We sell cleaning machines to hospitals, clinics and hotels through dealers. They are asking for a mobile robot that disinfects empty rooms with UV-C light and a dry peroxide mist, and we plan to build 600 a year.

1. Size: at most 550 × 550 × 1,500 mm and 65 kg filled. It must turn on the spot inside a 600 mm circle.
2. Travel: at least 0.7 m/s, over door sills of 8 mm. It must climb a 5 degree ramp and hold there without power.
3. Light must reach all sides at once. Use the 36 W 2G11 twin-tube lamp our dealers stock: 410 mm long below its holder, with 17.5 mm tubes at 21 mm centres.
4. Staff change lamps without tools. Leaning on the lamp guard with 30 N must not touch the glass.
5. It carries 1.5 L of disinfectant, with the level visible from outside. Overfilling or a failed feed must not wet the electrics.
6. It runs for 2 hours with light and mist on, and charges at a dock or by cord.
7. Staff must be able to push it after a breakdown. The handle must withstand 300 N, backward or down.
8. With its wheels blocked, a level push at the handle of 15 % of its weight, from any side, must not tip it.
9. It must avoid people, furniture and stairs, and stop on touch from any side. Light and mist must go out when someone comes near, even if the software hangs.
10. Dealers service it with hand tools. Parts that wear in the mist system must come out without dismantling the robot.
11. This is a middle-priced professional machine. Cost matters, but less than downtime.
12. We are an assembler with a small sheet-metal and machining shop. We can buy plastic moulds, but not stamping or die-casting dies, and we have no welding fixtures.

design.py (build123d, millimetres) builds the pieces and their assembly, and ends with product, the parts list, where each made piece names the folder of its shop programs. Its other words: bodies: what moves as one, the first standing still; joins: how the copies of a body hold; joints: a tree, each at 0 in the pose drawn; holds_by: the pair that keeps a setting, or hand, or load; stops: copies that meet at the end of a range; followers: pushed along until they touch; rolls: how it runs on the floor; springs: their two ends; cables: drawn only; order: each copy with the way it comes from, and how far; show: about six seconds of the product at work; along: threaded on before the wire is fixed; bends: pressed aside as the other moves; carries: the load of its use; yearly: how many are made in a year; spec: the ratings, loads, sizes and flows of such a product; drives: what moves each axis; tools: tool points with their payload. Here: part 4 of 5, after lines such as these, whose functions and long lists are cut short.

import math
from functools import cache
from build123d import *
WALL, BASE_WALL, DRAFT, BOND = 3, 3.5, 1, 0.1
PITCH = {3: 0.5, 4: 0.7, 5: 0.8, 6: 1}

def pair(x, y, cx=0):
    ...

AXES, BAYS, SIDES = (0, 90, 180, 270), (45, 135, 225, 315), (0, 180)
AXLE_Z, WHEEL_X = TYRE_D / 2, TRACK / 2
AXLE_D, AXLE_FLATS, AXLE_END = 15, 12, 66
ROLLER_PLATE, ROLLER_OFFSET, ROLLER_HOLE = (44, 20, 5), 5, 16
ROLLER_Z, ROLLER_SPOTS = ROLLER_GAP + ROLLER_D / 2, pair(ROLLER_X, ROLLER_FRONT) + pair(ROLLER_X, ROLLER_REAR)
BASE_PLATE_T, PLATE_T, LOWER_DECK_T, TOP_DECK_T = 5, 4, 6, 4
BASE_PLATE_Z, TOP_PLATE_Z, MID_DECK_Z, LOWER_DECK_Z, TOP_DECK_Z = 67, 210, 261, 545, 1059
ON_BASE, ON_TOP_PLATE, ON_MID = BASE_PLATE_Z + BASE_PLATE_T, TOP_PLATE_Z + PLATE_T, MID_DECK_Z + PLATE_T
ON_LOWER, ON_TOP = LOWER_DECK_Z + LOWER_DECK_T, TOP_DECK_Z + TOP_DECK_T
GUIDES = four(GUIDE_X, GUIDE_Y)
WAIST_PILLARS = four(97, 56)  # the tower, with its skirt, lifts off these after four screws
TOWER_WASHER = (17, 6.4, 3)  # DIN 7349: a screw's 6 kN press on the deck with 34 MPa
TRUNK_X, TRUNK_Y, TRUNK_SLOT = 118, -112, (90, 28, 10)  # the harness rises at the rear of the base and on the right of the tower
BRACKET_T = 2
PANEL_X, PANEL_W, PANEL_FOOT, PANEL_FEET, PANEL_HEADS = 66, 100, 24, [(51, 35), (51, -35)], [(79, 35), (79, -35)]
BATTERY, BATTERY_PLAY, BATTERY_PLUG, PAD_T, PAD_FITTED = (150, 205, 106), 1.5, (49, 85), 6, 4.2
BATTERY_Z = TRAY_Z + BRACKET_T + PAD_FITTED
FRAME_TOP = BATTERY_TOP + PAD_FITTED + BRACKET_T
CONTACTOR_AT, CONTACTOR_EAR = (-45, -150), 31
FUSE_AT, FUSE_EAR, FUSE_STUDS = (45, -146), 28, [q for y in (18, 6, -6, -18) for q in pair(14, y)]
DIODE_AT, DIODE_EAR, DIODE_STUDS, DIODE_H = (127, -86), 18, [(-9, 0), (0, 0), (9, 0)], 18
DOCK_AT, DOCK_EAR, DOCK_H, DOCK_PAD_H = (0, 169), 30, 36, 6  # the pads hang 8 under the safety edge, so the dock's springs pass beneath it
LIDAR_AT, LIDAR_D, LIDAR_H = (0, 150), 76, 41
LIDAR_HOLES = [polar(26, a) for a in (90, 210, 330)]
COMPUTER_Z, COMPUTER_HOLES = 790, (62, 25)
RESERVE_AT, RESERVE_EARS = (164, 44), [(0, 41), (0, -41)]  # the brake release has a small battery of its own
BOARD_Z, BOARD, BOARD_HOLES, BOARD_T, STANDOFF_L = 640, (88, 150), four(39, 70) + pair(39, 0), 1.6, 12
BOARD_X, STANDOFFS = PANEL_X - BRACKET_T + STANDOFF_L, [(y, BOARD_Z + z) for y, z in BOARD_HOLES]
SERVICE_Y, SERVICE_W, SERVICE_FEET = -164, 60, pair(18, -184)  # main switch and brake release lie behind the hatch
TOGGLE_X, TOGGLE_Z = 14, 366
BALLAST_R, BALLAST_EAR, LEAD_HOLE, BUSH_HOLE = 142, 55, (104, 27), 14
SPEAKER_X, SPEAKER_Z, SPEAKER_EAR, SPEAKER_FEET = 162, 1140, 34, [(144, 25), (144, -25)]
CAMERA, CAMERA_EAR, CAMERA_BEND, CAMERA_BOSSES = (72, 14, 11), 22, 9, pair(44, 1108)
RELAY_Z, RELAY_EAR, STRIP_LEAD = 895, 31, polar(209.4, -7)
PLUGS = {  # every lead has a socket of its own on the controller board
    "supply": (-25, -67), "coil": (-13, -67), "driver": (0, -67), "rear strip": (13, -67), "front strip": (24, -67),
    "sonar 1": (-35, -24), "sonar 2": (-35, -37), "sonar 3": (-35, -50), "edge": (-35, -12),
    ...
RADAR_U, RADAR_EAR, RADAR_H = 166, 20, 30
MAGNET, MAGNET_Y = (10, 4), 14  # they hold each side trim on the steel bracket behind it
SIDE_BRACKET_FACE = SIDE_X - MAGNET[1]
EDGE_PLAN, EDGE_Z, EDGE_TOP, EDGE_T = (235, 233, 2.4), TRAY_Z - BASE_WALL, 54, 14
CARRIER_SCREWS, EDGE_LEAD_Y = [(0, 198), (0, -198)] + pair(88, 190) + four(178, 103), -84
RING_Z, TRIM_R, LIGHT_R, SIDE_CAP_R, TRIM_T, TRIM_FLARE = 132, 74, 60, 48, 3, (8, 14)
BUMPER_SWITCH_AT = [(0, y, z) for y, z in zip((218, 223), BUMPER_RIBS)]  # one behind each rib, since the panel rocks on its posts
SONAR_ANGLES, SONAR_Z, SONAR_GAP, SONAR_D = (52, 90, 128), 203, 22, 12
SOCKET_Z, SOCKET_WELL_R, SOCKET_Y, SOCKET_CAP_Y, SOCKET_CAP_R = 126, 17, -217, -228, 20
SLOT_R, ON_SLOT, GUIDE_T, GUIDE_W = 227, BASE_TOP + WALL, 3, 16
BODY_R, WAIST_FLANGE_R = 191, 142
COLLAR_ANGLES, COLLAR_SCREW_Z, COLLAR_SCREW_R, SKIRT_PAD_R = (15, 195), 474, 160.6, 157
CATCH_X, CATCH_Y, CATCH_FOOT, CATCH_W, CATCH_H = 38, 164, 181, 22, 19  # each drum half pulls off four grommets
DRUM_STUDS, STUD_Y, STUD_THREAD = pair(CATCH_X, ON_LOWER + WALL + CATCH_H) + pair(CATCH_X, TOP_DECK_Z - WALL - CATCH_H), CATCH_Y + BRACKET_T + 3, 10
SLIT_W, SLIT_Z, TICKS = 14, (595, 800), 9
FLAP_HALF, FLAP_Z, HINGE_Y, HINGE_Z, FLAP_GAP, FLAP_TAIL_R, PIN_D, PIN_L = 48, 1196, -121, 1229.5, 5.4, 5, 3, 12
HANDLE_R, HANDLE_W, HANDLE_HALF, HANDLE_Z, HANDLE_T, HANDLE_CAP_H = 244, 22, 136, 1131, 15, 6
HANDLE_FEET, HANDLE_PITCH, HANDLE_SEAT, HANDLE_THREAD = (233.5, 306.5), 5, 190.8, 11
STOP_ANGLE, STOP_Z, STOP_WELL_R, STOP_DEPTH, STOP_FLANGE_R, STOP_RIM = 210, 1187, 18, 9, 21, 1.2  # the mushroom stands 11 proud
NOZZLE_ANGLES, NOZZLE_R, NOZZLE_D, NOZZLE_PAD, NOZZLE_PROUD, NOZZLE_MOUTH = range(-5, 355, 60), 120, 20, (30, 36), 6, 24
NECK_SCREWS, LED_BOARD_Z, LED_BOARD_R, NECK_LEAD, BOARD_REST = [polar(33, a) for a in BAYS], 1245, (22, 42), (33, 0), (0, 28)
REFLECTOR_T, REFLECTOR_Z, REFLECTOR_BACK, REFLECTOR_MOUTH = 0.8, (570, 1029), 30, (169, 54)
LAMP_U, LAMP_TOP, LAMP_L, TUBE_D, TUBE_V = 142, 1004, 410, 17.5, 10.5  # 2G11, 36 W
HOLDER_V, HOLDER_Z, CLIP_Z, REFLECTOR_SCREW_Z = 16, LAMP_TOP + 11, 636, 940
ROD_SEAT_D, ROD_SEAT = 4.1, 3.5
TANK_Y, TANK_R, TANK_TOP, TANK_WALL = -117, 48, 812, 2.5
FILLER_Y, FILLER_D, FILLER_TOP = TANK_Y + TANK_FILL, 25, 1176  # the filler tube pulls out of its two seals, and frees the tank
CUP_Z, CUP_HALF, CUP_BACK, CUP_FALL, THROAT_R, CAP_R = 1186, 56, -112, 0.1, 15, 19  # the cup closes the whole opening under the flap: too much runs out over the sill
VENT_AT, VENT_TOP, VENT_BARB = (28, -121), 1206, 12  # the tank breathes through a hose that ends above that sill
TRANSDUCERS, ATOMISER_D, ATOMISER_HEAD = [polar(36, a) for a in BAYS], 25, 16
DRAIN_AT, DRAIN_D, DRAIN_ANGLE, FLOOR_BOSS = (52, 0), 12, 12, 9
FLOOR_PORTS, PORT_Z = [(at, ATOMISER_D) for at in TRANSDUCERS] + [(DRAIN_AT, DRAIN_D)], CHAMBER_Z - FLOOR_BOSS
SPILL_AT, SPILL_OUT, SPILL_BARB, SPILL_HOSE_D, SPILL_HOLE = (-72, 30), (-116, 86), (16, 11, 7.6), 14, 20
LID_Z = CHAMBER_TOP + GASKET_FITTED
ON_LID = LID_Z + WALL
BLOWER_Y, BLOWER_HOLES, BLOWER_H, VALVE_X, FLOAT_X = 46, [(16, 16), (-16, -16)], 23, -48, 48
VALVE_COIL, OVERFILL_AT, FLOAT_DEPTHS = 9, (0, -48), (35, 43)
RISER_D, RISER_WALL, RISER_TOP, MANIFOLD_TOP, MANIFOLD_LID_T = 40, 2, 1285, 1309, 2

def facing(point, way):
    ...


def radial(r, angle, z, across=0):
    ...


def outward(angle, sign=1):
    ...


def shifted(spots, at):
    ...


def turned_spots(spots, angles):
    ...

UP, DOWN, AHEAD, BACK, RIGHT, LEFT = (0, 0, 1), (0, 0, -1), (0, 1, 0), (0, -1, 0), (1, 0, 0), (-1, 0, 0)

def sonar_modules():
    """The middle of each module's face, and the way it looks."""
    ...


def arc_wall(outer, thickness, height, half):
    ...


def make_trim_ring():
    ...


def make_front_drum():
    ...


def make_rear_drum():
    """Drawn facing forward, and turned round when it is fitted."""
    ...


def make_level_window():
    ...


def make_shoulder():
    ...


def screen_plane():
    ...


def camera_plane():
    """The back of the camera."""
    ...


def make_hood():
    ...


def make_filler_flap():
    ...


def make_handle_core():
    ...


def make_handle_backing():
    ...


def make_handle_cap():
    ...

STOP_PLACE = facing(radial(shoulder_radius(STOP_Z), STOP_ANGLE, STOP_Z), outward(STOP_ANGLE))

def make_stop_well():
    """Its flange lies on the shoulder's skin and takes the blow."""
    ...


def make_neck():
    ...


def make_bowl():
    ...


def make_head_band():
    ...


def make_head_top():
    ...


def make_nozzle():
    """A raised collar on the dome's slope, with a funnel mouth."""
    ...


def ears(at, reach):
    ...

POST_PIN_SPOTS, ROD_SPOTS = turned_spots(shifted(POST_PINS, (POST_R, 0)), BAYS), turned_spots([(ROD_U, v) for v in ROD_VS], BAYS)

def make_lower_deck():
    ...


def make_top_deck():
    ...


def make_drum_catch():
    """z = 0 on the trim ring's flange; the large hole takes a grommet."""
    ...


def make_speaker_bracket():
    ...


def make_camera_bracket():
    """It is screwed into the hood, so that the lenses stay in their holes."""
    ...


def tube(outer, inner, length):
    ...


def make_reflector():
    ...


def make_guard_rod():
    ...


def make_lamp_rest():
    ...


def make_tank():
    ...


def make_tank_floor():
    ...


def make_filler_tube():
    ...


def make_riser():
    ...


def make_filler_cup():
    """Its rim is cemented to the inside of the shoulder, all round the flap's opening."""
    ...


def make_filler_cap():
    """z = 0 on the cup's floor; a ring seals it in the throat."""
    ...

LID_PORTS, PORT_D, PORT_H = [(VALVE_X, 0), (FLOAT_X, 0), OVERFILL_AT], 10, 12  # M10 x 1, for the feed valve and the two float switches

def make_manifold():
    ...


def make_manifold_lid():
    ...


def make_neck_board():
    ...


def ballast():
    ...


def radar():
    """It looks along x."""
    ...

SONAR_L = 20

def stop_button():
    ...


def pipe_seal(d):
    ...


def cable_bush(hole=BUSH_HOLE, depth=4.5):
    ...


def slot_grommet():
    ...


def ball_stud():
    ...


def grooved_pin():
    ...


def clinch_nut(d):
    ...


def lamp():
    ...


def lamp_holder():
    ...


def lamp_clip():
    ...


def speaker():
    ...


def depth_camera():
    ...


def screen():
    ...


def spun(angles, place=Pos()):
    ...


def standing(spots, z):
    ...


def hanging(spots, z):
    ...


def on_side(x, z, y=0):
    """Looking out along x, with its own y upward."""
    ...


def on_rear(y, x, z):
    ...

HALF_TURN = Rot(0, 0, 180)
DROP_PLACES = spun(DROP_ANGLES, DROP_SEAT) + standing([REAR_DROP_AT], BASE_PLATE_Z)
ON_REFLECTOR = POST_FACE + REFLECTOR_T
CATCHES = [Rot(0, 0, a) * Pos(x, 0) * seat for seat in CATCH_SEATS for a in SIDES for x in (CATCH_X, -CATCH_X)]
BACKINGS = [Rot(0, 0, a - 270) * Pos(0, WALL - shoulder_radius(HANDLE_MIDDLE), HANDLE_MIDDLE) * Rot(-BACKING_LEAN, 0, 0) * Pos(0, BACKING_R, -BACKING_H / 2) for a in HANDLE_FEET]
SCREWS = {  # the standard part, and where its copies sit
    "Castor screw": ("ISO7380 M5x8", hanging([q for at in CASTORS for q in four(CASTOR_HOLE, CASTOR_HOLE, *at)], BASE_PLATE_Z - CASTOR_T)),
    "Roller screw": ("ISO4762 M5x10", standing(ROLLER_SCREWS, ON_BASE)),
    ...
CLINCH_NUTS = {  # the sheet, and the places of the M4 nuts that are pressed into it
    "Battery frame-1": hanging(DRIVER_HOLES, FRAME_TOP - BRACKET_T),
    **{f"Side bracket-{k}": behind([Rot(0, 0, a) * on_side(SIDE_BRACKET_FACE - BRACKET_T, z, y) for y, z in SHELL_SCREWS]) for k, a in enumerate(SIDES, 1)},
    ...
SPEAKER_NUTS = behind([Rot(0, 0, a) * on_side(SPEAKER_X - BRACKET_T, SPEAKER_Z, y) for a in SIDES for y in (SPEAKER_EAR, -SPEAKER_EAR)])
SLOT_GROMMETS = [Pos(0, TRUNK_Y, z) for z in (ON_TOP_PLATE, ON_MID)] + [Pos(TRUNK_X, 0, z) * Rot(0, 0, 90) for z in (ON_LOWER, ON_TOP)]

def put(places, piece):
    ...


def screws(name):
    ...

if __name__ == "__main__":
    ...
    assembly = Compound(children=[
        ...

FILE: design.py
        Pos(0, 0, LOWER_DECK_Z) * make_lower_deck(),  # Lower deck-1
        *put(standing(WAIST_PILLARS, ON_LOWER), tube(*TOWER_WASHER)),  # Tower washer
        *put([Pos(0, 0, ON_LOWER), Pos(0, 0, TOP_DECK_Z) * Rot(180, 0, 0)], make_trim_ring()),  # Trim ring
        *put(CATCHES, make_drum_catch()),  # Drum catch
        *put([q * facing((0, CATCH_Y + BRACKET_T, CATCH_H), AHEAD) for q in CATCHES], cable_bush()),  # Catch grommet
        *put([Rot(0, 0, a) * on_rear(STUD_Y, *at) for a in SIDES for at in DRUM_STUDS], ball_stud()),  # Drum stud
        Pos(0, TANK_Y, ON_LOWER) * make_tank_floor(),  # Tank floor-1
        Pos(0, TANK_Y, ON_LOWER + WALL) * make_tank(),  # Tank-1
        Pos(0, FILLER_Y, TANK_TOP) * make_filler_tube(),  # Filler tube-1
        *put([Pos(0, FILLER_Y, FILLER_TOP), *hanging([(0, FILLER_Y)], TANK_TOP)], pipe_seal(FILLER_D)),  # Filler seal
        Pos() * make_filler_cup(),  # Filler cup-1
        Pos(0, FILLER_Y, CUP_Z) * make_filler_cap(),  # Filler cap-1
        Pos(0, 0, ON_LID) * make_riser(),  # Riser-1
        *put(spun(BAYS), make_reflector()),  # Reflector
        *put(spun(BAYS, Pos(LAMP_U, 0, LAMP_TOP)), lamp_holder()),  # Lamp holder
        *put(spun(BAYS, Pos(ON_REFLECTOR, 0, CLIP_Z)), lamp_clip()),  # Lamp clip
        *put(spun(BAYS, Pos(LAMP_U, 0, LAMP_TOP)), lamp()),  # UV lamp
        *put(spun(BAYS, Pos(LAMP_U, 0, REFLECTOR_Z[0] + REFLECTOR_T)), make_lamp_rest()),  # Lamp rest
        *put(standing(ROD_SPOTS, ON_LOWER - ROD_SEAT), make_guard_rod()),  # Guard rod
        Pos() * make_front_drum(),  # Front drum-1
        HALF_TURN * make_rear_drum(),  # Rear drum-1
        on_rear(WALL + 0.3 - BODY_R, 0, sum(SLIT_Z) / 2) * make_level_window(),  # Level window-1
        Rot(0, 0, 4.5) * Pos(0, 0, SLIT_Z[0]) * arc_wall(BODY_R - WALL - BOND, 2.5, SLIT_Z[1] - SLIT_Z[0], 1.3),  # Level LED strip-1
        Pos(0, 0, TOP_DECK_Z) * make_top_deck(),  # Top deck-1
        *put(spun(BAYS, Pos(BALLAST_R, 0, ON_TOP)), ballast()),  # Ballast
        *put(spun(BAYS, Pos(RADAR_U, 0, ON_TOP)), radar()),  # Presence sensor
        *put(spun(SIDES), make_speaker_bracket()),  # Speaker bracket
        *put(spun(SIDES, on_side(SPEAKER_X, SPEAKER_Z)), speaker()),  # Speaker
        Pos() * make_camera_bracket(),  # Camera bracket-1
        camera_plane().location * depth_camera(),  # Depth camera-1
        Pos() * make_shoulder(),  # Shoulder-1
        Pos() * make_hood(),  # Screen hood-1
        screen_plane().location * screen(),  # Touch screen-1
        Pos() * make_filler_flap(),  # Filler flap-1
        *put([facing((s * (FLAP_HALF - PIN_L / 2), HINGE_Y, HINGE_Z), (s, 0, 0)) for s in (1, -1)], grooved_pin()),  # Flap pin
        Pos(0, 0, HANDLE_Z) * make_handle_core(),  # Handle core-1
        *put([Pos(0, 0, HANDLE_Z + HANDLE_T), Pos(0, 0, HANDLE_Z) * Rot(0, 180, 0)], make_handle_cap()),  # Handle cap
        *put(BACKINGS, make_handle_backing()),  # Handle backing
        STOP_PLACE * make_stop_well(),  # Stop well-1
        STOP_PLACE * Pos(0, 0, -STOP_DEPTH) * stop_button(),  # Stop button-1
        Pos(0, 0, LED_BOARD_Z) * make_neck_board(),  # Neck board-1
        Pos() * make_neck(),  # Neck diffuser-1
        Pos() * make_bowl(),  # Head bowl-1
        *put([Pos(0, 0, RISER_TOP), Pos(0, 0, ON_LID) * Rot(180, 0, 0)], pipe_seal(RISER_D)),  # Riser seal
        *put(SLOT_GROMMETS, slot_grommet()),  # Slot grommet
        *put(standing(turned_spots([LEAD_HOLE], BAYS) + [VENT_AT], ON_TOP) + standing([STRIP_LEAD], ON_MID), cable_bush()),  # Cable bush
        *put([Pos(*SPILL_OUT, ON_BASE), Pos(*SPILL_AT, ON_TOP_PLATE)], cable_bush(SPILL_HOLE, BASE_PLATE_T + 1)),  # Hose bush
        Pos() * make_manifold(),  # Manifold-1
        Pos(0, 0, MANIFOLD_TOP) * make_manifold_lid(),  # Manifold lid-1
        Pos() * make_head_band(),  # Head band-1
        Pos() * make_head_top(),  # Head top-1
        *put(spun(NOZZLE_ANGLES), make_nozzle()),  # Mist nozzle
        *put([q for places in CLINCH_NUTS.values() for q in places], clinch_nut(4)),  # Clinch nut
        *put(SPEAKER_NUTS, clinch_nut(3)),  # Speaker nut
        *screws("Castor screw"),  # Castor screw
        *screws("Roller screw"),  # Roller screw
        *screws("Pillar foot screw"),  # Pillar foot screw
        *screws("Top plate screw"),  # Top plate screw
        *screws("Axle cap screw"),  # Axle cap screw
        *screws("Battery frame screw"),  # Battery frame screw
        *screws("Cradle screw"),  # Cradle screw
        *screws("Driver screw"),  # Driver screw
        *screws("Base unit screw"),  # Base unit screw
        *screws("Dock screw"),  # Dock screw
        *screws("Tray screw"),  # Tray screw
        *screws("Carrier screw"),  # Carrier screw
        *screws("Side bracket screw"),  # Side bracket screw
        *screws("Shell screw"),  # Shell screw
        *screws("Bumper screw"),  # Bumper screw
        *screws("Slot pillar screw"),  # Slot pillar screw
        *screws("Lidar screw"),  # Lidar screw
        *screws("Mid deck screw"),  # Mid deck screw
        *screws("Waist foot screw"),  # Waist foot screw
        *screws("Tower screw"),  # Tower screw
        *screws("Post foot screw"),  # Post foot screw
        *screws("Chamber foot screw"),  # Chamber foot screw
        *screws("Converter screw"),  # Converter screw
        *screws("Panel foot screw"),  # Panel foot screw
        *screws("Panel top screw"),  # Panel top screw
        *screws("Panel unit screw"),  # Panel unit screw
        *screws("Board screw"),  # Board screw
        *screws("Service screw"),  # Service screw
        *screws("Sensor bracket screw"),  # Sensor bracket screw
        *screws("Light guide screw"),  # Light guide screw
        *screws("Lid screw"),  # Lid screw
        *screws("Blower screw"),  # Blower screw
        *screws("Collar screw"),  # Collar screw
        *screws("Dish screw"),  # Dish screw
        *screws("Lower ring screw"),  # Lower ring screw
        *screws("Tank screw"),  # Tank screw
        *screws("Holder screw"),  # Holder screw
        *screws("Reflector screw"),  # Reflector screw
        *screws("Upper ring screw"),  # Upper ring screw
        *screws("Top deck screw"),  # Top deck screw
        *screws("Top unit screw"),  # Top unit screw
        *screws("Top bracket screw"),  # Top bracket screw
        *screws("Speaker screw"),  # Speaker screw
        *screws("Camera screw"),  # Camera screw
        *screws("Camera bracket screw"),  # Camera bracket screw
        *screws("Handle screw"),  # Handle screw
        *screws("Shoulder screw"),  # Shoulder screw
        *screws("Neck screw"),  # Neck screw
        *screws("Head screw"),  # Head screw
    ])


# ---------------------------------------------------------------- the product
WHITE, GREY, TRIM, DARK, NATURAL = "#eef1f5 plastic", "#737c89 plastic", "#7f8792 plastic", "#4b4e53 plastic", "#e4e6e0 plastic"
BLUE, BLACK, PAINTED, ALUMINIUM = "#3d63ff plastic", "black plastic", "dark grey paint", "aluminium"
STEEL, SHEET, TURNING, AL_SHEET, AL_BAR = "mild steel S235", "steel DC01", "free-cutting steel 11SMnPb30", "aluminium 5052-H32", "aluminium 6061-T6"
MADE = {
    "Base plate": (STEEL, PAINTED), "Top plate": (STEEL, PAINTED), "Mid deck": (STEEL, PAINTED), "Lower deck": (AL_SHEET, ALUMINIUM), "Top deck": (AL_SHEET, ALUMINIUM),
    "Base pillar": (TURNING, "zinc steel"), "Guide post": ("hardened shaft steel", "steel"), "Slot pillar": (TURNING, "zinc steel"),
    "Waist pillar": (AL_BAR, ALUMINIUM), "Chamber pillar": (AL_BAR, ALUMINIUM), "Tower post": (AL_BAR, ALUMINIUM),
    "Slider": (AL_BAR, ALUMINIUM), "Axle cap": ("structural steel S355", "zinc steel"), "Stop sleeve": ("acetal (POM)", NATURAL), "Stop washer": ("rubber NBR", "black rubber"),
    "Wheel buffer": ("TPU", "#c9573b rubber"), "Wheel spring": ("spring steel", "blackened steel"), "Bumper spring": ("stainless steel 304", "stainless steel"),
    "Battery pad": ("foam", "black rubber"), "Battery frame": (SHEET, "zinc steel"), "Battery cradle": (SHEET, "black paint"), "Side bracket": (SHEET, "zinc steel"), "Drum catch": (SHEET, "zinc steel"),
    "Board panel": (AL_SHEET, ALUMINIUM), "Handle backing": (STEEL, "zinc steel"),
    "Service bracket": (SHEET, "zinc steel"), "Speaker bracket": (SHEET, "black paint"), "Camera bracket": (SHEET, "zinc steel"), "Sensor bracket": (SHEET, "zinc steel"),
    "Tray": ("ABS", DARK), "Edge carrier": ("ABS", WHITE), "Front shell": ("ABS", WHITE), "Rear shell": ("ABS", WHITE), "Bumper": ("ABS", WHITE),

    "Right lens": ("acrylic", "#7a1020 plastic"), "Left lens": ("acrylic", "#7a1020 plastic"), "Rating plate": (AL_SHEET, ALUMINIUM), "Socket cap": ("TPE", WHITE),
    "Side trim": ("ABS", DARK), "Light disc": ("acrylic", "#a8552e plastic"), "Side cap": ("ABS", WHITE),
    "Slot cover": ("ABS", TRIM), "Front light guide": ("acrylic", BLUE), "Rear light guide": ("acrylic", BLUE),
    "Skirt": ("ABS", GREY), "Hatch": ("TPE", WHITE), "Service cover": ("TPE", GREY), "Collar": ("ABS", GREY), "Waist dish": ("ASA", WHITE), "Trim ring": ("ASA", TRIM),
    "Front drum": ("ASA", WHITE), "Rear drum": ("ASA", WHITE), "Level window": ("acrylic", "#8f96ff plastic"),
    "Reflector": ("aluminium 1050-H14", "polished aluminium"), "Guard rod": ("stainless steel 304", "stainless steel"), "Lamp rest": ("foam", "#b4b8bd rubber"),
    "Shoulder": ("ASA", WHITE), "Screen hood": ("ASA", WHITE), "Filler flap": ("ASA", TRIM), "Handle core": (AL_SHEET, "#7f8792 paint"), "Handle cap": ("ASA", WHITE), "Stop well": ("ASA", WHITE),
    "Neck diffuser": ("PC", BLUE), "Head bowl": ("ASA", WHITE), "Head band": ("ASA", TRIM), "Head top": ("ASA", WHITE), "Mist nozzle": ("TPE", TRIM),
    "Tank": ("PP", NATURAL), "Tank floor": ("PP", NATURAL), "Filler tube": ("PP", NATURAL), "Filler cup": ("ASA", WHITE), "Filler cap": ("TPE", "#2f6fd0 plastic"),
    "Mist chamber": ("PP", NATURAL), "Chamber gasket": ("foam", "#c9573b rubber"), "Chamber lid": ("PP", NATURAL), "Baffle": ("PP", NATURAL), "Drip tray": ("PP", NATURAL),
    "Overflow pipe": ("PP", NATURAL), "Riser": ("PP", NATURAL), "Manifold": ("PP", NATURAL), "Manifold lid": ("PP", NATURAL),
    "Controller board": ("FR4", "green"), "Neck board": ("FR4", "green"),
}
DRAWN_AS = {"Waist dish": "dish", "Screen hood": "hood", "Neck diffuser": "neck", "Head bowl": "bowl", "Mist nozzle": "nozzle"}


def bought(name, grams, finish=BLACK, material="ABS", **more):
    return {"bought": name, "grams": grams, "finish": finish, "material": material, **more}


def thread(d, start, end, male=False, pitch=None):
    return {"male": male, "d": d, "pitch": pitch or PITCH[d], "from": list(start), "to": list(end)}


def neck_thread(d, z0, z1, male=True):
    return [thread(d, (0, 0, z0), (0, 0, z1), male, 1)]


HUB = "brushless hub motor 48 V 150 W, 170 mm solid tyre, Hall sensors, 4096 count encoder and spring-applied brake 2.5 N m"
CASTOR, PLUNGER = "swivel castor 50 mm, polyurethane, 40 kg", "plunger switch M12, normally closed, opens at 1 mm, 6 mm travel"
ROLLER = "fixed anti-tip castor 40 mm, polyurethane, ball bearing, 50 kg, with a tapped plate"
HOLDER_BACK = ON_REFLECTOR - LAMP_U
BOUGHT = {
    "Hub axle": bought(HUB, 95, "steel", "steel C45"), "Hub stator": bought(HUB, 950, "copper", "electrical steel M270-35A"), "Hub encoder": bought(HUB, 12, "green plastic", "FR4"),
    "Hub bearing inner ring": bought(HUB, 9, "steel", "bearing steel 100Cr6"), "Hub bearing outer ring": bought(HUB, 21, "steel", "bearing steel 100Cr6"),
    "Hub rotor": bought(HUB, 330, "steel", STEEL), "Hub code ring": bought(HUB, 4), "Hub shell": bought(HUB, 420, "black paint", "aluminium A380"),
    "Hub brake": bought(HUB, 240, "blackened steel", STEEL), "Hub brake disc": bought(HUB, 135, "steel", "steel C45"),
    "Hub cover": bought(HUB, 180, "black paint", "aluminium A380"), "Hub seal": bought(HUB, 2, "black rubber", "rubber NBR"), "Tyre": bought(HUB, 400, "black rubber", "rubber"),
    "Castor plate": bought(CASTOR, 95, "zinc steel", SHEET), "Castor fork": bought(CASTOR, 60, "zinc steel", SHEET), "Castor wheel": bought(CASTOR, 40, "#2a2c2f plastic", "PA6"),
    "Anti-tip fork": bought(ROLLER, 65, "blackened steel", SHEET, threads=[thread(5, (*q, BASE_PLATE_Z), (*q, BASE_PLATE_Z - ROLLER_PLATE[2])) for q in pair(ROLLER_HOLE, -ROLLER_OFFSET)]),
    "Anti-tip roller": bought(ROLLER, 25, "#2a2c2f plastic", "PA6"),
    "Guide bush": bought("sealed linear ball bearing KH1228, 12 x 19 x 28", 18, "steel", "bearing steel 100Cr6"),
    "Battery": bought("lithium iron phosphate battery pack 48 V 12 Ah with protection board, thermistor, CAN port and a charge port behind a diode", 5600, "#2456a6 plastic"),
    "Motor driver": bought("dual brushless servo driver 48 V, 2 x 15 A, two brake outputs, CAN", 450, "black paint", AL_BAR),
    "Contactor": bought("DC contactor 48 V 50 A, 12 V coil", 190), "Fuse block": bought("fuse block 58 V with fuses of 30 A, 10 A and 2 A and a minus bus", 100),
    "Charge diodes": bought("dual Schottky diode module 100 V 2 x 40 A, common cathode, insulated base", 35),
    "Reserve battery": bought("reserve battery 11 Wh, lithium iron phosphate, with charger and step-up converter to 48 V 0.6 A, passes its 48 V input on while that lasts", 180),
    "Logic converter": bought("DC converter 48 V to 12 V 120 W", 180, ALUMINIUM, AL_BAR), "Lamp converter": bought("DC converter 48 V to 24 V 360 W", 520, ALUMINIUM, AL_BAR),
    "Computer": bought("fanless navigation computer 12 V 15 W with Wi-Fi and amplifier", 480, "black paint", AL_BAR),
    "Load relays": bought("relay module 24 V, 12 V coils: two force-guided 10 A relays in series with mirror contacts and a current sensor, a third relay, fuses of 10 A and 4 A", 110),
    "Dock contacts": bought("charging contact block with ramped pads, 2 poles, 10 A", 65),
    "Drop sensor": bought("infrared time-of-flight drop sensor M12, 12 V, 0.6 m", 18, threads=neck_thread(12, 0, 24)),
    "Lidar": bought("2D lidar 12 V 3 W, 12 m", 190, threads=[thread(3, (*q, 0), (*q, 6)) for q in LIDAR_HOLES]),
    "Safety edge": bought("rubber safety edge 26 x 14 with contact strip and 8k2 resistor", 410, "black rubber", "rubber EPDM"),
    "Sonar module": bought("ultrasonic ranging module 3.3 V 40 kHz, two 12 mm probes, with its own driver and amplifier, 3 m", 12, "dark grey plastic"),
    "Bumper switch": bought(PLUNGER, 6, threads=neck_thread(12, 4, -18)), "Bumper switch plunger": bought(PLUNGER, 1, "red plastic"),
    "Bumper washer": bought("ISO 7093 M4 large washer", 1, "zinc steel", SHEET),
    "Charging socket": bought("charging socket M22, 3 poles, 10 A", 25, "nickel", "zinc", threads=neck_thread(22, 0, -18)),
    "Side LED ring": bought("RGB LED ring 70 mm 12 V 1 W", 8, "white plastic"),
    "Front LED strip": bought("side-emitting blue LED strip 12 V 3 W", 12, BLUE, "FR4"), "Rear LED strip": bought("blue LED strip 12 V 1.5 W", 8, BLUE, "FR4"),
    "Level LED strip": bought("blue LED strip 12 V 1 W", 5, BLUE, "FR4"),
    "Board standoff": {"bought": f"STANDOFF M3x{STANDOFF_L}"}, "Clinch nut": {"bought": "CLINCH M4"}, "Speaker nut": {"bought": "CLINCH M3"},
    **dict.fromkeys(("Collar nut", "Lid nut"), {"bought": "ISO4032 M4"}), "Tower washer": bought("DIN 7349 M6 thick washer", 5, "stainless steel", "stainless steel 304"),
    "Trim magnet": {"bought": f"MAGNET {MAGNET[0]}x{MAGNET[1]}"},
    **dict.fromkeys(("Flap pin", "Post pin"), bought(f"grooved pin ISO 8745 {PIN_D} x {PIN_L}", 0.7, "stainless steel", "stainless steel 303")),
    "Main switch": bought("toggle circuit breaker 60 V DC 30 A, M12 neck", 45, threads=neck_thread(12, 0, 10)),
    "Brake release": bought("toggle switch 60 V DC 3 A, M12 neck", 30, threads=neck_thread(12, 0, 10)),
    "Drain coupling": bought("swivel elbow quick coupling PP with shut-off valve, M12 spigot and FKM seal", 10, "white plastic", "PP", threads=neck_thread(DRAIN_D, 0, FLOOR_BOSS)),
    **dict.fromkeys(("Service nut", "Sensor nut", "Switch lock nut"), bought("panel nut M12x1", 2, "nickel", "stainless steel 304", threads=neck_thread(12, 0, 3, False))),
    "Panel nut": bought("panel nut M22x1", 3, BLACK, "PA6", threads=neck_thread(22, 0, 4, False)),
    "Atomiser": bought("screw-in ultrasonic atomiser M25 1.7 MHz 24 V 15 W, glass-faced, with driver, FKM seal and sealed plug", 45, "stainless steel", "stainless steel 316",
                       threads=[thread(ATOMISER_D, (0, 0, 0), (0, 0, FLOOR_BOSS + WALL), True, 1.5)]),
    "Blower": bought("sealed fan 40 mm 12 V 3 W with a foot gasket and a 30 mm inlet spigot", 45),
    "Intake filter": bought("in-line air filter with 30 mm spigots", 22, BLACK, "PP"), "Intake grommet": bought("grommet for a 35 mm hole, 30 mm bore", 3, "black rubber", "rubber EPDM"),
    "Intake hose": bought("polyurethane spiral hose 30 x 34, bend radius 30", 70, "grey rubber", "TPU"), "Hose clip": bought("ear clip for a 34 mm hose", 4, "stainless steel", "stainless steel 304"),
    "Feed valve": bought("double solenoid valve PP 12 V 2 x 3 W, two seats in series, normally closed, M10 spigot", 150, BLACK, "PP", threads=neck_thread(PORT_D, PORT_H - WALL, -WALL)),
    "Level switch": bought("float switch PP, M10 neck", 10, "white plastic", "PP", threads=neck_thread(PORT_D, 0, PORT_H + 2)),
    "Overfill switch": bought("float switch PP, M10 neck, stem 8 mm shorter", 10, "white plastic", "PP", threads=neck_thread(PORT_D, 0, PORT_H + 2)),
    "Filler seal": bought("push-fit pipe seal 25 x 31 x 10", 3, "black rubber", "rubber FKM"),
    "Overflow valve": bought("duckbill valve for a 12 mm pipe, opens at 5 mbar", 2, "black rubber", "rubber FKM"),
    "Riser seal": bought("push-fit pipe seal 40 x 46 x 10", 4, "black rubber", "rubber FKM"), "Slot grommet": bought("cable grommet for a slot of 90 x 28", 4, "black rubber", "rubber EPDM"),
    **dict.fromkeys(("Cable bush", "Catch grommet"), bought("grommet for a 14 mm hole, 9 mm bore", 1, "black rubber", "rubber EPDM")),
    "Hose bush": bought("grommet for a 20 mm hole, 15 mm bore", 1, "black rubber", "rubber EPDM"),
    "Drum stud": bought("ball stud 10 mm with a 4.2 thread for plastics", 7, "zinc steel", TURNING, threads=[thread(4.2, (0, 0, 0), (0, 0, -STUD_THREAD), True, -1.89)]),
    "UV lamp": bought("germicidal twin-tube lamp 36 W 2G11, 253.7 nm", 105, "clear", "glass"),
    "Lamp holder": bought("lamp holder 2G11", 22, "light grey plastic", "PBT-GF30 V0", threads=[thread(3, (HOLDER_BACK, y, HOLDER_Z - LAMP_TOP), (HOLDER_BACK + 8, y, HOLDER_Z - LAMP_TOP)) for y in (HOLDER_V, -HOLDER_V)]),
    "Lamp clip": bought("lamp clip for 2G11 twin tubes", 6, "stainless steel", "stainless spring steel 301", flexible=True),
    "Ballast": bought("electronic ballast 24 V DC for one 36 W lamp", 130, "white paint", AL_SHEET),
    "Presence sensor": bought("FMCW people radar for vehicles 60 GHz 12 V, 120 degrees, 6 m, range, bearing and speed, odometry by CAN, contact closed only while sound and clear", 25),
    "Speaker": bought("loudspeaker 58 mm 8 ohm 3 W", 60),
    "Depth camera": bought("wide-angle stereo depth module USB 5 V, 120 x 80 degrees", 30, "black paint", AL_BAR, threads=[thread(3, (x, 0, 0), (x, 0, 6)) for x in (CAMERA_EAR, -CAMERA_EAR)]),
    "Touch screen": bought("7 inch touch screen 12 V 5 W with cover glass", 290, "#15171a plastic", "glass"),
    "Stop button": bought("emergency stop button 22 mm, latching mushroom, twist to release, two normally closed contacts", 45, "red plastic", threads=neck_thread(22, 0, -14)),
}


def each(name, *numbers):
    """Copies by number; one number alone counts from 1 up to it."""
    return [f"{name}-{k}" for k in (numbers if len(numbers) > 1 else range(1, numbers[0] + 1))]


def step(copies, way=UP, travel=60):
    return {"put": [copies] if isinstance(copies, str) else list(copies), "from": [round(v, 5) for v in way], "travel": travel}


def drive(name, *numbers):
    size, places = SCREWS[name]
    return along_axes([(f"{name}-{k}", q) for k, q in enumerate(places, 1) if not numbers or k in numbers], float(size.rpartition("x")[2]) + 4)


def aside(name, first, steps, way=UP, travel=200):
    return [{"group": name, "steps": [{"put": [first] if isinstance(first, str) else first}, *steps]}, step("@" + name, way, travel)]


def nuts_in(sheet):
    """The clinch nuts of a sheet, with their places."""
    places = [(host, q) for host, spots in CLINCH_NUTS.items() for q in spots]
    return [(f"Clinch nut-{k}", q) for k, (host, q) in enumerate(places, 1) if host == sheet]


def along_axes(copies, travel=8):
    """Each copy comes in along its own axis."""
    ways = {}
    for copy, place in copies:
        ways.setdefault(tuple(round(v, 5) + 0.0 for v in place.z_axis.direction), []).append(copy)
    return [step(names, way, travel) for way, names in ways.items()]


def catches(*numbers):
    return [s for k in numbers for s in aside(f"catch {k}", f"Drum catch-{k}", [step(f"Catch grommet-{k}", CATCHES[k - 1].y_axis.direction, 12)], CATCHES[k - 1].z_axis.direction, 40)]


WHEEL_SIDES = [("right", 1, 1, (1, 4)), ("left", 2, -1, (2, 3))]  # name, number, side, and the numbers of its guides


def hub_fixed(k):
    return [f"Hub {name}-{k}" for name in ("axle", "stator", "encoder", "brake")] + each("Hub bearing inner ring", 2 * k - 1, 2 * k)


def hub_turning(k):
    return [f"Hub {name}-{k}" for name in ("rotor", "code ring", "brake disc", "shell", "cover", "seal")] + [f"Tyre-{k}"] + each("Hub bearing outer ring", 2 * k - 1, 2 * k)


def bushes(guides):
    """The upper pair of a slider, then the lower."""
    return each("Guide bush", *guides, *[g + len(GUIDES) for g in guides])


def wheel_unit(name, k, side, guides):
    return aside(f"{name} wheel unit", f"Slider-{k}", [
        step(bushes(guides)[:2], DOWN), step(bushes(guides)[2:], DOWN), step(hub_fixed(k) + hub_turning(k), DOWN), step(f"Axle cap-{k}", DOWN), *drive("Axle cap screw", *guides),
        step(f"Wheel buffer-{k}"), step(each("Guide post", *guides), UP, 90)])


def lamp_bay(k, angle):
    out = outward(angle)
    return [*aside(f"lamp bay {k}", f"Reflector-{k}", [step([f"Lamp holder-{k}", f"Lamp rest-{k}"], out), *drive("Holder screw", k, k + 4)], out, 80),
            step(f"Lamp clip-{k}", out), *drive("Reflector screw", k, k + 4), {"put": [f"UV lamp-{k}"], "path": [[0, 0, -8], list(radial(60, angle, 0))]}]


def front_drop_sensor(k):
    back = DROP_PLACES[k - 1].z_axis.direction
    return aside(f"drop sensor {k}", f"Sensor bracket-{k}", [step(f"Drop sensor-{k}", -back, 30), step(f"Sensor nut-{k}", back, 30)], UP, 60)


def side_trim(name, k, side, _):
    out = (side, 0, 0)
    return aside(f"{name} trim", f"Side trim-{k}", [step(f"Light disc-{k}", out), step(f"Side cap-{k}", out), step(each("Trim magnet", 2 * k - 1, 2 * k), (-side, 0, 0))], out, 40)


BASE_ORDER = [
    {"put": ["Base plate-1"]}, step(each("Stop washer", 4) + each("Base pillar", 4) + ["Hose bush-1"]), *drive("Pillar foot screw", 1, 2, 3, 4),
    *[s for side in WHEEL_SIDES for s in wheel_unit(*side)], *drive("Pillar foot screw", 5, 6, 7, 8),
    step(each("Stop sleeve", 4), UP, 130), step(each("Wheel spring", 4), UP, 130),
    *aside("battery frame", "Battery frame-1", [*along_axes(nuts_in("Battery frame-1")), step("Battery pad-2", DOWN, 100)]), *drive("Battery frame screw"), step("Motor driver-1"), *drive("Driver screw"),
    step(["Contactor-1", "Fuse block-1", "Charge diodes-1", "Logic converter-1"], UP, 180), *drive("Base unit screw"),
    step("Dock contacts-1", DOWN), *drive("Dock screw"), step("Drop sensor-3", DOWN), step("Tray-1", DOWN, 110), *drive("Tray screw"),
    *aside("safety edge", "Edge carrier-1", [step("Safety edge-1", DOWN)], DOWN, 100), *drive("Carrier screw"),
    *[{"put": [f"Anti-tip fork-{k}", f"Anti-tip roller-{k}"], "path": [[0, math.copysign(46, -y), 0], [0, 0, -80]]} for k, (_, y) in enumerate(ROLLER_SPOTS, 1)], *drive("Roller screw"),
    *aside("top plate", "Top plate-1", [step(each("Slot pillar", 4) + ["Slot grommet-1", "Hose bush-2"]), *drive("Slot pillar screw"), step("Lidar-1"), *drive("Lidar screw")]), *drive("Top plate screw"),
    *[s for name, k, side, _ in WHEEL_SIDES for s in aside(f"{name} bracket", f"Side bracket-{k}", [*along_axes(nuts_in(f"Side bracket-{k}")), step(f"Side LED ring-{k}", (side, 0, 0))])],
    *drive("Side bracket screw"),
    *[step([f"Castor {name}-{k}" for name in ("plate", "fork", "wheel")], DOWN, 80) for k in range(1, 5)], *drive("Castor screw"),
    *aside("battery", "Battery cradle-1", [step("Battery pad-1"), step("Battery-1")], DOWN, 160), *drive("Cradle screw"),
    *aside("front shell", "Front shell-1", [
        step(["Right lens-1", "Left lens-1"], AHEAD), *[step(f"Sonar module-{k}", outward(a, -1), 30) for k, a in enumerate(SONAR_ANGLES, 1)],
        *[step([f"Bumper switch-{k}", f"Bumper switch plunger-{k}"], BACK) for k in (1, 2)], step(each("Switch lock nut", 2), BACK), step(each("Bumper spring", 2), AHEAD), step("Bumper-1", AHEAD, 170),
        step(each("Bumper washer", 2), BACK), *drive("Bumper screw")], AHEAD, 280),
    *aside("rear shell", "Rear shell-1", [step(["Right lens-2", "Left lens-2", "Rating plate-1", "Charging socket-1"], BACK), step("Panel nut-1", AHEAD), step("Socket cap-1", BACK)], BACK, 280),
    *drive("Shell screw"), *[s for side in WHEEL_SIDES for s in side_trim(*side)],
    *aside("slot cover", "Slot cover-1", [step(["Front light guide-1", "Rear light guide-1"]), step(["Front LED strip-1", "Rear LED strip-1"]), *drive("Light guide screw")]),
    *aside("mid deck", "Mid deck-1", [
        step(["Cable bush-6", "Slot grommet-2", "Intake grommet-1", "Drip tray-1"]), step("Intake filter-1"),
        step(each("Chamber pillar", 4)), *drive("Chamber foot screw"), step(each("Waist pillar", 4)), *drive("Waist foot screw")]),
    *drive("Mid deck screw"), step(["Lamp converter-1", "Reserve battery-1", "Service bracket-1"], UP, 300), *drive("Converter screw"), *drive("Service screw"),
    step(["Main switch-1", "Brake release-1"], AHEAD, 30), step(each("Service nut", 2), BACK), *front_drop_sensor(1), *front_drop_sensor(2), *drive("Sensor bracket screw"),
    *aside("mist chamber", "Mist chamber-1", [
        step("Overflow pipe-1", UP, 190), step("Drain coupling-1", DOWN, 20), step(each("Atomiser", 4), DOWN, 40), step("Overflow valve-1", DOWN, 20)]), step("Chamber gasket-1", UP, 100),
    *aside("chamber lid", "Chamber lid-1", [step(["Baffle-1", "Level switch-1", "Overfill switch-1"], DOWN), step(["Blower-1", "Feed valve-1", "Riser seal-2"]), *drive("Blower screw")]), *drive("Lid screw"),
    *[{"put": [f"Lid nut-{k}"], "path": [[0, 0, -12], list(radial(180, a, 0))]} for k, a in enumerate(AXES, 1)],
    *aside("intake hose", "Intake hose-1", [step(each("Hose clip", 2), DOWN, 20)], UP, 30),
]
TOWER_ORDER = [
    *[s for k in range(1, 5) for s in aside(f"post {k}", f"Tower post-{k}", [step(each("Post pin", 2 * k - 1, 2 * k), DOWN, 12)], UP, 60)], step("Slot grommet-3"), *drive("Post foot screw"),
    *aside("waist", "Collar-1", [
        step("Skirt-1", DOWN), step("Hatch-1", BACK), step("Service cover-1", RIGHT, 80), *drive("Collar screw"), *[step(f"Collar nut-{k}", outward(a, -1), 12) for k, a in enumerate(COLLAR_ANGLES, 1)],
        step("Waist dish-1"), *drive("Dish screw")], DOWN, 60),
    step("Trim ring-1", UP, 540), *catches(1, 2, 3, 4), *drive("Lower ring screw"),
    *aside("tank", "Tank floor-1", [step("Tank-1"), step("Filler seal-2")], UP, 540), *drive("Tank screw"),
    *aside("board panel", "Board panel-1", [*along_axes(nuts_in("Board panel-1")), step(each("Board standoff", len(STANDOFFS)), LEFT)], UP, 540), *drive("Panel foot screw"),
    *[s for k, a in enumerate(BAYS, 1) for s in lamp_bay(k, a)], step(each("Guard rod", 12), UP, 500),
]
SHOULDER_ORDER = [
    *aside("handle", "Handle core-1", [step("Handle cap-1"), step("Handle cap-2", DOWN)], BACK, 80),
    *[step(f"Handle backing-{k}", outward(a, -1), 30) for k, a in enumerate(HANDLE_FEET, 1)], *drive("Handle screw"),
    step("Filler flap-1"), *[{"put": [f"Flap pin-{k}"], "path": [[-s * (PIN_L + 2), 0, 0], [0, 0, -200]]} for k, s in ((1, 1), (2, -1))],
    *aside("filler cup", "Filler cup-1", [step("Filler seal-1", DOWN), step("Filler cap-1")], DOWN, 200),
    *aside("stop button", "Stop well-1", [step("Stop button-1", outward(STOP_ANGLE)), step("Panel nut-2", outward(STOP_ANGLE, -1))], outward(STOP_ANGLE), 80),
    *aside("hood", "Screen hood-1", [
        *aside("camera", "Camera bracket-1", [step("Depth camera-1", camera_plane().z_dir), *drive("Camera screw")], -camera_plane().z_dir, 90), *drive("Camera bracket screw")], AHEAD, 120),
    step("Touch screen-1", AHEAD, 80), step("Neck board-1"), step("Neck diffuser-1"),
    *aside("head", "Head top-1", [
        step(each("Mist nozzle", 6)), *aside("manifold", "Manifold-1", [step("Manifold lid-1"), step("Riser seal-1", DOWN)], DOWN, 60),
        step("Head band-1", DOWN), step("Head bowl-1", DOWN, 80), step(each("Head screw", 6), DOWN, 90)], UP, 60),
    *drive("Neck screw"),
]
ORDER = [
    *BASE_ORDER, *aside("tower", "Lower deck-1", TOWER_ORDER, UP, 340), step(each("Tower washer", 4), UP, 10), *drive("Tower screw"),
    *aside("top deck", "Top deck-1", [
        *along_axes(nuts_in("Top deck-1")), step("Trim ring-2", DOWN), *catches(5, 6, 7, 8), *drive("Upper ring screw"),
        *[s for name, k, side, _ in WHEEL_SIDES for s in aside(f"{name} speaker bracket", f"Speaker bracket-{k}", [step(each("Speaker nut", 2 * k - 1, 2 * k), (-side, 0, 0), 8)], UP, 60)],
        *drive("Top bracket screw"), step("Speaker-1", RIGHT), step("Speaker-2", LEFT), *drive("Speaker screw"), step(each("Cable bush", 5) + ["Slot grommet-4"])], UP, 260),
    *drive("Top deck screw"), *drive("Panel top screw"), step(each("Ballast", 4) + each("Presence sensor", 4), UP, 200), *drive("Top unit screw"),
    {"put": ["Controller board-1"], "path": [[60, 0, 0], [0, 0, 10], [80, 0, 0]]},  # over the trim ring's blades
    step(["Computer-1", "Load relays-1"], RIGHT, 140), *drive("Board screw"), *drive("Panel unit screw"),
    step("Riser-1", UP, 820), step("Filler tube-1", UP, 380),
    *aside("shoulder", "Shoulder-1", SHOULDER_ORDER, UP, 260), *drive("Shoulder screw"),
    *aside("front drum", "Front drum-1", [step(each("Drum stud", 4), BACK)], AHEAD, 200),
    *aside("rear drum", "Rear drum-1", [step("Level window-1", BACK), step(["Level LED strip-1", *each("Drum stud", 5, 6, 7, 8)], AHEAD)], BACK, 200),
]

JOINS = [
    *[[c, f"Slider-{k}", "press"] for _, k, _, guides in WHEEL_SIDES for c in [*bushes(guides), f"Wheel buffer-{k}"]],
    *[[f"Stop sleeve-{g}", f"Slider-{k}", "rests"] for _, k, _, guides in WHEEL_SIDES for g in guides], *[[c, "Lower deck-1", "rests"] for c in each("Guard rod", 12)],
    *[[c, "Base plate-1", "glue"] for c in each("Stop washer", 4)], ["Battery pad-1", "Battery cradle-1", "glue"], ["Battery pad-2", "Battery frame-1", "glue"],  # self-adhesive
    *[[c, sheet, "press"] for sheet in CLINCH_NUTS for c, _ in nuts_in(sheet)], *[[c, "Board panel-1", "press"] for c in each("Board standoff", len(STANDOFFS))],
    *[[f"Speaker nut-{n}", f"Speaker bracket-{k}", "press"] for k in (1, 2) for n in (2 * k - 1, 2 * k)],
    *[[c, "Front shell-1", "glue"] for c in each("Sonar module", 3) + ["Right lens-1", "Left lens-1"]],
    *[[c, "Rear shell-1", "glue"] for c in ("Right lens-2", "Left lens-2", "Rating plate-1")],
    ["Safety edge-1", "Edge carrier-1", "glue"],
    *[[f"{a}-{k}", f"{b}-{k}", "glue"] for k in (1, 2) for a, b in (("Side LED ring", "Side bracket"), ("Light disc", "Side trim"), ("Side cap", "Light disc"))],
    *[[f"Trim magnet-{n}", f"{other}-{k}", how] for k in (1, 2) for n in (2 * k - 1, 2 * k) for other, how in (("Light disc", "glue"), ("Side bracket", "magnet"))],
    *[[c, "Handle core-1", "glue"] for c in each("Handle cap", 2)],
    *[[f"{end} light guide-1", other, "glue"] for end in ("Front", "Rear") for other in ("Slot cover-1", f"{end} LED strip-1")],
    ["Level window-1", "Rear drum-1", "glue"], ["Level LED strip-1", "Rear drum-1", "glue"], ["Touch screen-1", "Screen hood-1", "glue"],
    ["Screen hood-1", "Shoulder-1", "glue"], ["Stop well-1", "Shoulder-1", "glue"], ["Filler cup-1", "Shoulder-1", "glue"],  # solvent cement
    ["Tank-1", "Tank floor-1", "weld"], ["Manifold lid-1", "Manifold-1", "weld"], ["Baffle-1", "Chamber lid-1", "weld"],  # hot plate
    ["Overflow pipe-1", "Mist chamber-1", "weld"],  # socket fusion
    ["Intake grommet-1", "Mid deck-1", "press"], ["Intake filter-1", "Intake grommet-1", "press"],
    *[["Intake hose-1", other, "press"] for other in ("Blower-1", "Intake filter-1")], *[[c, "Intake hose-1", "clamp"] for c in each("Hose clip", 2)],
    ["Overflow valve-1", "Overflow pipe-1", "press"], ["Service cover-1", "Skirt-1", "snap"],
    *[[f"Post pin-{n}", f"Tower post-{k}", "press"] for k in range(1, 5) for n in (2 * k - 1, 2 * k)], *[[f"Lamp rest-{k}", f"Reflector-{k}", "glue"] for k in range(1, 5)],
    *[[f"Filler seal-{k}", other, "press"] for k, seat in ((1, "Filler cup-1"), (2, "Tank-1")) for other in (seat, "Filler tube-1")],
    ["Socket cap-1", "Rear shell-1", "press"], ["Filler cap-1", "Filler cup-1", "press"], ["Hatch-1", "Skirt-1", "snap"], *[[c, "Filler flap-1", "press"] for c in each("Flap pin", 2)],
    *[[f"Riser seal-{k}", other, "press"] for k, seat in ((1, "Manifold-1"), (2, "Chamber lid-1")) for other in (seat, "Riser-1")],
    *[[c, "Top deck-1" if k < 5 else "Mid deck-1", "press"] for k, c in enumerate(each("Cable bush", 6))],
    *[[c, plate + "-1", "press"] for c, plate in zip(each("Slot grommet", 4), ("Top plate", "Mid deck", "Lower deck", "Top deck"))],
    *[[f"Catch grommet-{k}", f"Drum catch-{k}", "press"] for k in range(1, 9)], ["Hose bush-1", "Base plate-1", "press"], ["Hose bush-2", "Top plate-1", "press"],
    *[[stud, f"Catch grommet-{k}", "snap"] for stud, k in zip(each("Drum stud", 8), (1, 2, 5, 6, 3, 4, 7, 8))],
    *[[c, "Manifold lid-1", "snap"] for c in each("Mist nozzle", 6)],
    *[[f"UV lamp-{k}", f"Lamp clip-{k}", "clamp"] for k in range(1, 5)],
]


def cable(d, points, finish="black rubber", first="frame"):
    """A cable along straight runs, with bends of a little over three diameters."""
    corners = [Vector(q) for q in points]
    ways = [(b - a).normalized() for a, b in zip(corners, corners[1:])]
    through = [[first, corners[0], ways[0]]]
    for corner, a, b in zip(corners[1:], ways, ways[1:]):
        reach = 3.4 * d * math.tan(math.radians(max(a.get_angle(b), 20)) / 2)
        through += [["frame", corner - a * reach, a], ["frame", corner + b * reach, b]]
    through.append(["frame", corners[-1], ways[-1]])
    return {"d": d, "finish": finish, "through": [[body, [round(v, 2) for v in at], [round(v, 3) for v in way]] for body, at, way in through]}


def twin(points):
    """A red and a black lead side by side."""
    return [cable(1.5, [Vector(q) + Vector(s, s, s) for q in points], finish) for s, finish in ((0.55, RED), (-0.55, "black rubber"))]


RUN_Z, DRIVER_PORT_Z, PLUG_X, RELAY_X, COMPUTER_X = TOP_PLATE_Z - 13, FRAME_TOP + 15, BOARD_X + BOARD_T, PANEL_X + 30, PANEL_X + 46
FRONT_LANE, REAR_LANE, HARNESS_Z, OVER_Z = TRUNK_Y + 5, TRUNK_Y - 5, ON_MID + 24, ON_TOP + 42
BATTERY_END, BATTERY_PLUG_Z, STUD_Z, CONTACTOR_Z = -BATTERY[1] / 2 - 8, BATTERY_Z + BATTERY_PLUG[1], ON_BASE + 30, ON_BASE + 54
TOGGLE_Y, FEED_Z = SERVICE_Y + 28, ON_LID + 22
MAIN_IN, MAIN_OUT, CHARGE_OUT, CHARGE_IN, MINUS_IN, MINUS_OUT, RELEASE_OUT, RELEASE_IN = shifted(FUSE_STUDS, FUSE_AT)
DOCK_ANODE, CATHODE, SOCKET_ANODE = shifted(DIODE_STUDS, DIODE_AT)
DIODE_Z, CLIMB_Y, CLIMB_Z, CLIMB_END = ON_BASE + DIODE_H, -58, 446, 486
CONTACT_IN, CONTACT_OUT = ears(CONTACTOR_AT, 11)
RED, BLACK_LEAD, GREY_LEAD, HOSE = "red rubber", "black rubber", "grey rubber", "white rubber"


def plug(name, start, lane):
    """Up or down in front of the panel, and into a socket of the controller."""
    y, z = PLUGS[name][0], BOARD_Z + PLUGS[name][1]
    return [(TRUNK_X + lane, y, start), (TRUNK_X + lane, y, z), (PLUG_X, y, z)]


def port(start, up, lane=9):
    """The same into the computer's row of ports."""
    return [(TRUNK_X + lane, 30, start), (TRUNK_X + lane, 30, COMPUTER_Z + up), (COMPUTER_X, 30, COMPUTER_Z + up)]


def relay(start, y, up, lane=8):
    return [(TRUNK_X + lane, y, start), (TRUNK_X + lane, y, RELAY_Z + up), (RELAY_X, y, RELAY_Z + up)]


def from_base(x, rise, lane=FRONT_LANE):
    """Up through the slot in the plates, and across the mid deck to the right."""
    return [(x, lane, RUN_Z), (x, lane, HARNESS_Z + rise), (TRUNK_X + 4, lane, HARNESS_Z + rise)]


def climb(start, lane):
    """Up behind the service cover's opening, which stays free for a hand."""
    return [(TRUNK_X + lane, CLIMB_Y, start), (TRUNK_X + lane, CLIMB_Y, CLIMB_Z)]


def up_to(name, start, lane):
    return climb(start, lane) + plug(name, CLIMB_END, lane)


def to_controller(x, rise, name, lane=FRONT_LANE):
    return from_base(x, rise, lane) + up_to(name, HARNESS_Z + rise, x % 13 - 6)


def to_computer(x, rise, up):
    return from_base(x, rise) + climb(HARNESS_Z + rise, 9) + port(CLIMB_END, up)


def supply_pair(d, plus, route, rise):
    """A red lead from a stud of the contactor and a black one from the minus bus, side by side along a route."""
    starts = (([(*plus, CONTACTOR_Z), (*plus, CONTACTOR_Z + rise)], 0.4, RED), ([(*MINUS_OUT, STUD_Z), (*MINUS_OUT, CONTACTOR_Z + rise)], -0.4, BLACK_LEAD))
    return [cable(d, start + [Vector(q) + Vector(s * d, -s * d, s * d) for q in route], finish) for start, s, finish in starts]


def to_toggle(x, start):
    """Up through the slot in the plates, and into the back of a switch behind the hatch."""
    return [(x, REAR_LANE, start), (x, REAR_LANE, TOGGLE_Z), (x, TOGGLE_Y, TOGGLE_Z)]


def drop_lead(k, via):
    tail = [(DROP_PLACES[k] * Pos(0, 0, z)).position for z in (24, 44)]
    return cable(3, [*tail, *via, *up_to(f"drop {k + 1}", via[-1][2], 2 * k - 4)], GREY_LEAD)


def radar_lead(k, angle):
    z = OVER_Z + 20 + 4 * k
    return cable(3, [radial(RADAR_U + 4, angle, ON_TOP + RADAR_H), radial(RADAR_U + 4, angle, z - 14), radial(100, angle, z), *plug(f"presence {k + 1}", z, 3 * k - 4)], GREY_LEAD)


def atomiser_lead(k, x, y):
    """It hangs lowest over the drip tray."""
    low, lane = HARNESS_Z + 4 * k, 10
    return twin([(x, y, PORT_Z - ATOMISER_HEAD), (x, y, low), (TRUNK_X + lane, -20, low + 20), *climb(low + 20, lane), *relay(CLIMB_END, 8 - 8 * k, -12, lane)])


def ballast_supply(k, angle):
    return [radial(BALLAST_R - 21.5, angle, ON_TOP + 20, -22), radial(BALLAST_R - 21.5, angle, OVER_Z, -22), *relay(OVER_Z, 18 - 12 * k, 12)]


# Supply rails and cables:
#   48 V, 30 A: battery, main fuse, main switch, and back by the minus bus. It feeds the logic converter, the contactor and,
#   through a fuse of 2 A, the reserve battery. This passes the supply on to the brake release (0.6 A), and feeds it alone
#   when the pack is flat or the main fuse or switch is open.
#   Charging, 10 A: dock contacts and socket, each through a diode of its own, so that neither is live from the other or from the pack,
#   then through the charge fuse to the pack's charge port.
#   The pack tells its charge and a live charger on the driver's CAN bus: the robot doesn't drive off on the cord.
#   48 V switched, 25 A: contactor to the motor driver (2 x 8 A peak and 2 x 0.3 A for the brakes; one cable with phases, brake,
#   Hall sensors and encoder to each hub) and the lamp converter. Without it the brakes fall in. The brake release feeds
#   the driver's brake outputs directly and locks out its motors, so that the robot can be pushed.
#   24 V, 15 A: lamp converter to the load relays; relays 1 and 2, in series, feed four ballasts (6.5 A, fuse 10 A), relay 3 four atomisers (2.5 A, fuse 4 A).
#   12 V, 10 A: logic converter to the computer (with lidar, camera, screen and speakers on its ports) and to the controller board.
#   The controller drives contactor coil, relays, blower, feed valve and lights, and reads three sonar modules, bumper switches, safety edge,
#   three drop sensors and level switch. The four presence sensors hang on its CAN bus.
#   Both coils of the feed valve hang on one output, the second through the overfill switch.
#   12 V guarded, 2 A: both contacts of the stop button lie in the supply of all coils: it brakes the wheels and cuts drives, lamps and mist.
#   From there the contacts of the four presence sensors, in series on the board, supply the relays' coils: a person, a pulled plug or a short
#   puts lamps and mist out without software. Each lamp relay has its own transistor; the controller reads their mirror contacts and the
#   lamp current, and drops the contactor if these disagree with its order. A watchdog resets it, and then all coils fall.
# Before the tower is lifted, the harness unplugs at controller, computer and relays, and the feed hose at the valve.
# A cable that is drawn alone holds all of its cores; ties, the small hoses' clips, and the slack and plugs at the covers are left out
CABLES = [
    *[cable(5, [(BATTERY_PLUG[0] + dx, BATTERY_END, BATTERY_PLUG_Z), (*stud, BATTERY_PLUG_Z), (*stud, STUD_Z)], finish)
      for dx, stud, finish in ((10, MAIN_IN, RED), (0, CHARGE_OUT, GREY_LEAD), (-10, MINUS_IN, BLACK_LEAD))],  # battery to fuse block
    cable(5, [(*MAIN_OUT, STUD_Z), (*MAIN_OUT, 121), (-4, -150, 150), *to_toggle(5 - TOGGLE_X, 180)], RED),  # main fuse to switch
    cable(5, [(*CONTACT_IN, CONTACTOR_Z), (*CONTACT_IN, 146), (-5 - TOGGLE_X, -150, 172), *to_toggle(-5 - TOGGLE_X, 198)], RED),  # switch to contactor
    cable(5, [(*CONTACT_IN, CONTACTOR_Z), (*CONTACT_IN, 146), (*RELEASE_IN, 146), (*RELEASE_IN, STUD_Z)], RED),  # on to the brake release's fuse, at full section
    cable(3, [(*RELEASE_OUT, STUD_Z), (*RELEASE_OUT, 156), (40, REAR_LANE, 192), (40, REAR_LANE, ON_MID + 12), (152, REAR_LANE, ON_MID + 12),
              (152, RESERVE_AT[1] - 35, ON_MID + 12)], GREY_LEAD),  # that fuse and the minus bus to the reserve battery
    cable(3, [(170, 30, ON_MID + 32), (170, 30, 320), (170, -95, 320), (100, -140, 320), *to_toggle(TOGGLE_X + 6, 320)], RED),  # reserve battery to the brake release
    cable(3, [(53, -20, DRIVER_PORT_Z), (84, -20, DRIVER_PORT_Z), (84, -100, DRIVER_PORT_Z), *to_toggle(TOGGLE_X, DRIVER_PORT_Z)], RED),  # brake release to driver
    cable(3, [(BATTERY_PLUG[0] + 5, BATTERY_END, BATTERY_PLUG_Z + 5), (BATTERY_PLUG[0] + 5, BATTERY_END - 16, BATTERY_PLUG_Z + 5), (64, -126, DRIVER_PORT_Z - 5), (64, -27, DRIVER_PORT_Z - 5),
              (53, -27, DRIVER_PORT_Z - 5)], GREY_LEAD),  # the pack's CAN lead
    *supply_pair(5, CONTACT_OUT, [(-80, -108, DRIVER_PORT_Z), (-80, -34, DRIVER_PORT_Z), (-53, -34, DRIVER_PORT_Z)], 44),  # to the motor driver
    *supply_pair(4, CONTACT_OUT, [(-34, REAR_LANE, 184), (-34, REAR_LANE, ON_MID + 20), (-155, -100, ON_MID + 20), (-155, -56, ON_MID + 20)], 28),  # to the lamp converter
    *supply_pair(4, CONTACT_IN, [(-87, -126, 148), (-87, -20, 148), (-87, 40, 122), (-87, 136, 122), (-62, 136, 90), (-36, 136, 90)], 22),  # to the logic converter
    cable(6, [(-148, 56, ON_MID + 20), (-148, 143, ON_MID + 20), (126, 143, ON_MID + 20), *climb(ON_MID + 20, 8), *relay(CLIMB_END, 19, -12)], RED),  # lamp converter to relays
    cable(5, [(*DOCK_AT, BASE_PLATE_Z), (*DOCK_AT, 118), (92, 130, 118), (92, -56, 118), (*DOCK_ANODE, 118), (*DOCK_ANODE, DIODE_Z)], GREY_LEAD),  # dock contacts
    cable(5, [(0, SOCKET_Y + 18, SOCKET_Z), (0, -181, SOCKET_Z), (100, -181, SOCKET_Z), (*SOCKET_ANODE, SOCKET_Z), (*SOCKET_ANODE, DIODE_Z)], GREY_LEAD),  # charging socket
    cable(5, [(*CATHODE, DIODE_Z), (*CATHODE, 138), (*CHARGE_IN, 138), (*CHARGE_IN, STUD_Z)], GREY_LEAD),  # diodes to the charge fuse
    *[cable(6, [(s * (WHEEL_X - AXLE_END), 0, AXLE_Z), (s * 92, 0, AXLE_Z), (s * 108, 44, 126), (s * 100, 10, DRIVER_PORT_Z), (s * 53, 10, DRIVER_PORT_Z)], first=f"{name} slider") for name, _, s, _ in WHEEL_SIDES],

    cable(4, [(36, 130, 90), (66, 130, 90), (66, 130, RUN_Z), (36, 70, RUN_Z), *to_controller(36, 0, "supply")], RED),
    cable(4, [(36, 142, 90), (74, 142, 90), (74, 142, RUN_Z), (-36, 60, RUN_Z), *to_computer(-36, 50, -38)], RED),
    cable(4, [(*LIDAR_AT, ON_TOP_PLATE), (*LIDAR_AT, RUN_Z - 4), (-30, 70, RUN_Z), *to_computer(-30, 45, -26)]),
    cable(3, [(53, -34, DRIVER_PORT_Z), (72, -34, DRIVER_PORT_Z), (72, -70, RUN_Z), *to_controller(35, 0, "driver", lane=REAR_LANE)], GREY_LEAD),
    *twin([(CONTACTOR_AT[0], CONTACTOR_AT[1] + 22, 108), (CONTACTOR_AT[0], -118, 108), (CONTACTOR_AT[0], -118, 158), (26, REAR_LANE, 158), *to_controller(26, 12, "coil", lane=REAR_LANE)]),
    *[cable(3, [Vector(at) - Vector(way) * SONAR_L, Vector(at) - Vector(way) * 62, (-8 * k, 80, RUN_Z + 3), *to_controller(-8 * k - 2, 33 + 3 * k, f"sonar {k + 1}")], GREY_LEAD) for k, (at, way) in enumerate(sonar_modules())],
    *[lead for k, (x, y, z) in enumerate(BUMPER_SWITCH_AT)
      for lead in twin([(x, y - 18, z), (x, 182 + 6 * k, z), (4 + 4 * k, 182 + 6 * k, RUN_Z - 3), (4 + 4 * k, 80, RUN_Z - 3), *to_controller(4 + 4 * k, 30 - 3 * k, f"bumper {k + 1}")])],
    drop_lead(0, [(114, 90, ON_MID + 50)]), drop_lead(1, [(66, 142, ON_MID + 54), (116, 84, ON_MID + 56)]),
    drop_lead(2, [(0, -140, 112), (4, FRONT_LANE - 13, 140), (12, FRONT_LANE, 184), (12, FRONT_LANE, HARNESS_Z + 23), (TRUNK_X + 4, FRONT_LANE, HARNESS_Z + 23)]),
    cable(3, [(226.4, EDGE_LEAD_Y, EDGE_Z + 2), (160, EDGE_LEAD_Y, EDGE_Z + 2), (160, EDGE_LEAD_Y, 162), (110, EDGE_LEAD_Y, RUN_Z), *to_controller(31, 5, "edge")], GREY_LEAD),  # safety edge
    *[cable(2.5, [(s * SIDE_BRACKET_FACE, 0, RING_Z + 28), (s * 209, 0, RING_Z + 28), (s * 209, 0, RUN_Z), (s * 160, -22, RUN_Z), (24 + 2 * s, -22, RUN_Z),
                  *to_controller(24 + 2 * s, 12 - 2 * s, f"ring {k}")], GREY_LEAD) for _, k, s, _ in WHEEL_SIDES],
    *twin([(20, -220.5, ON_SLOT + 10), (20, REAR_LANE, ON_SLOT + 10), *to_controller(20, 6, "rear strip", REAR_LANE)[1:]]),
    *twin([(*STRIP_LEAD, ON_SLOT + GUIDE_T), (*STRIP_LEAD, HARNESS_Z), *up_to("front strip", HARNESS_Z, 3)]),
    *twin([(14.5, -184.8, SLIT_Z[0] + 8), (16, -172, SLIT_Z[0] + 8), (56, -150, SLIT_Z[0]), (70, -134, ON_LOWER + 10), (114, -86, ON_LOWER + 10), *plug("gauge", ON_LOWER + 24, -3)]),  # level light
    *twin([(20, BLOWER_Y, ON_LID + 16), (55, BLOWER_Y, ON_LID + 16), *plug("blower", ON_LID + 16, -6)]),
    *twin([(VALVE_X - VALVE_COIL, -8.5, ON_LID + 45), (VALVE_X - VALVE_COIL, -32, ON_LID + 45), (40, -40, ON_LID + 45), *plug("valve", ON_LID + 45, -6)]),
    *twin([(VALVE_X + VALVE_COIL, -8.5, ON_LID + 38), (VALVE_X + VALVE_COIL, -30, ON_LID + 38), (*OVERFILL_AT, ON_LID + 38), (*OVERFILL_AT, LID_Z + PORT_H + 2)]),  # second coil to its float switch
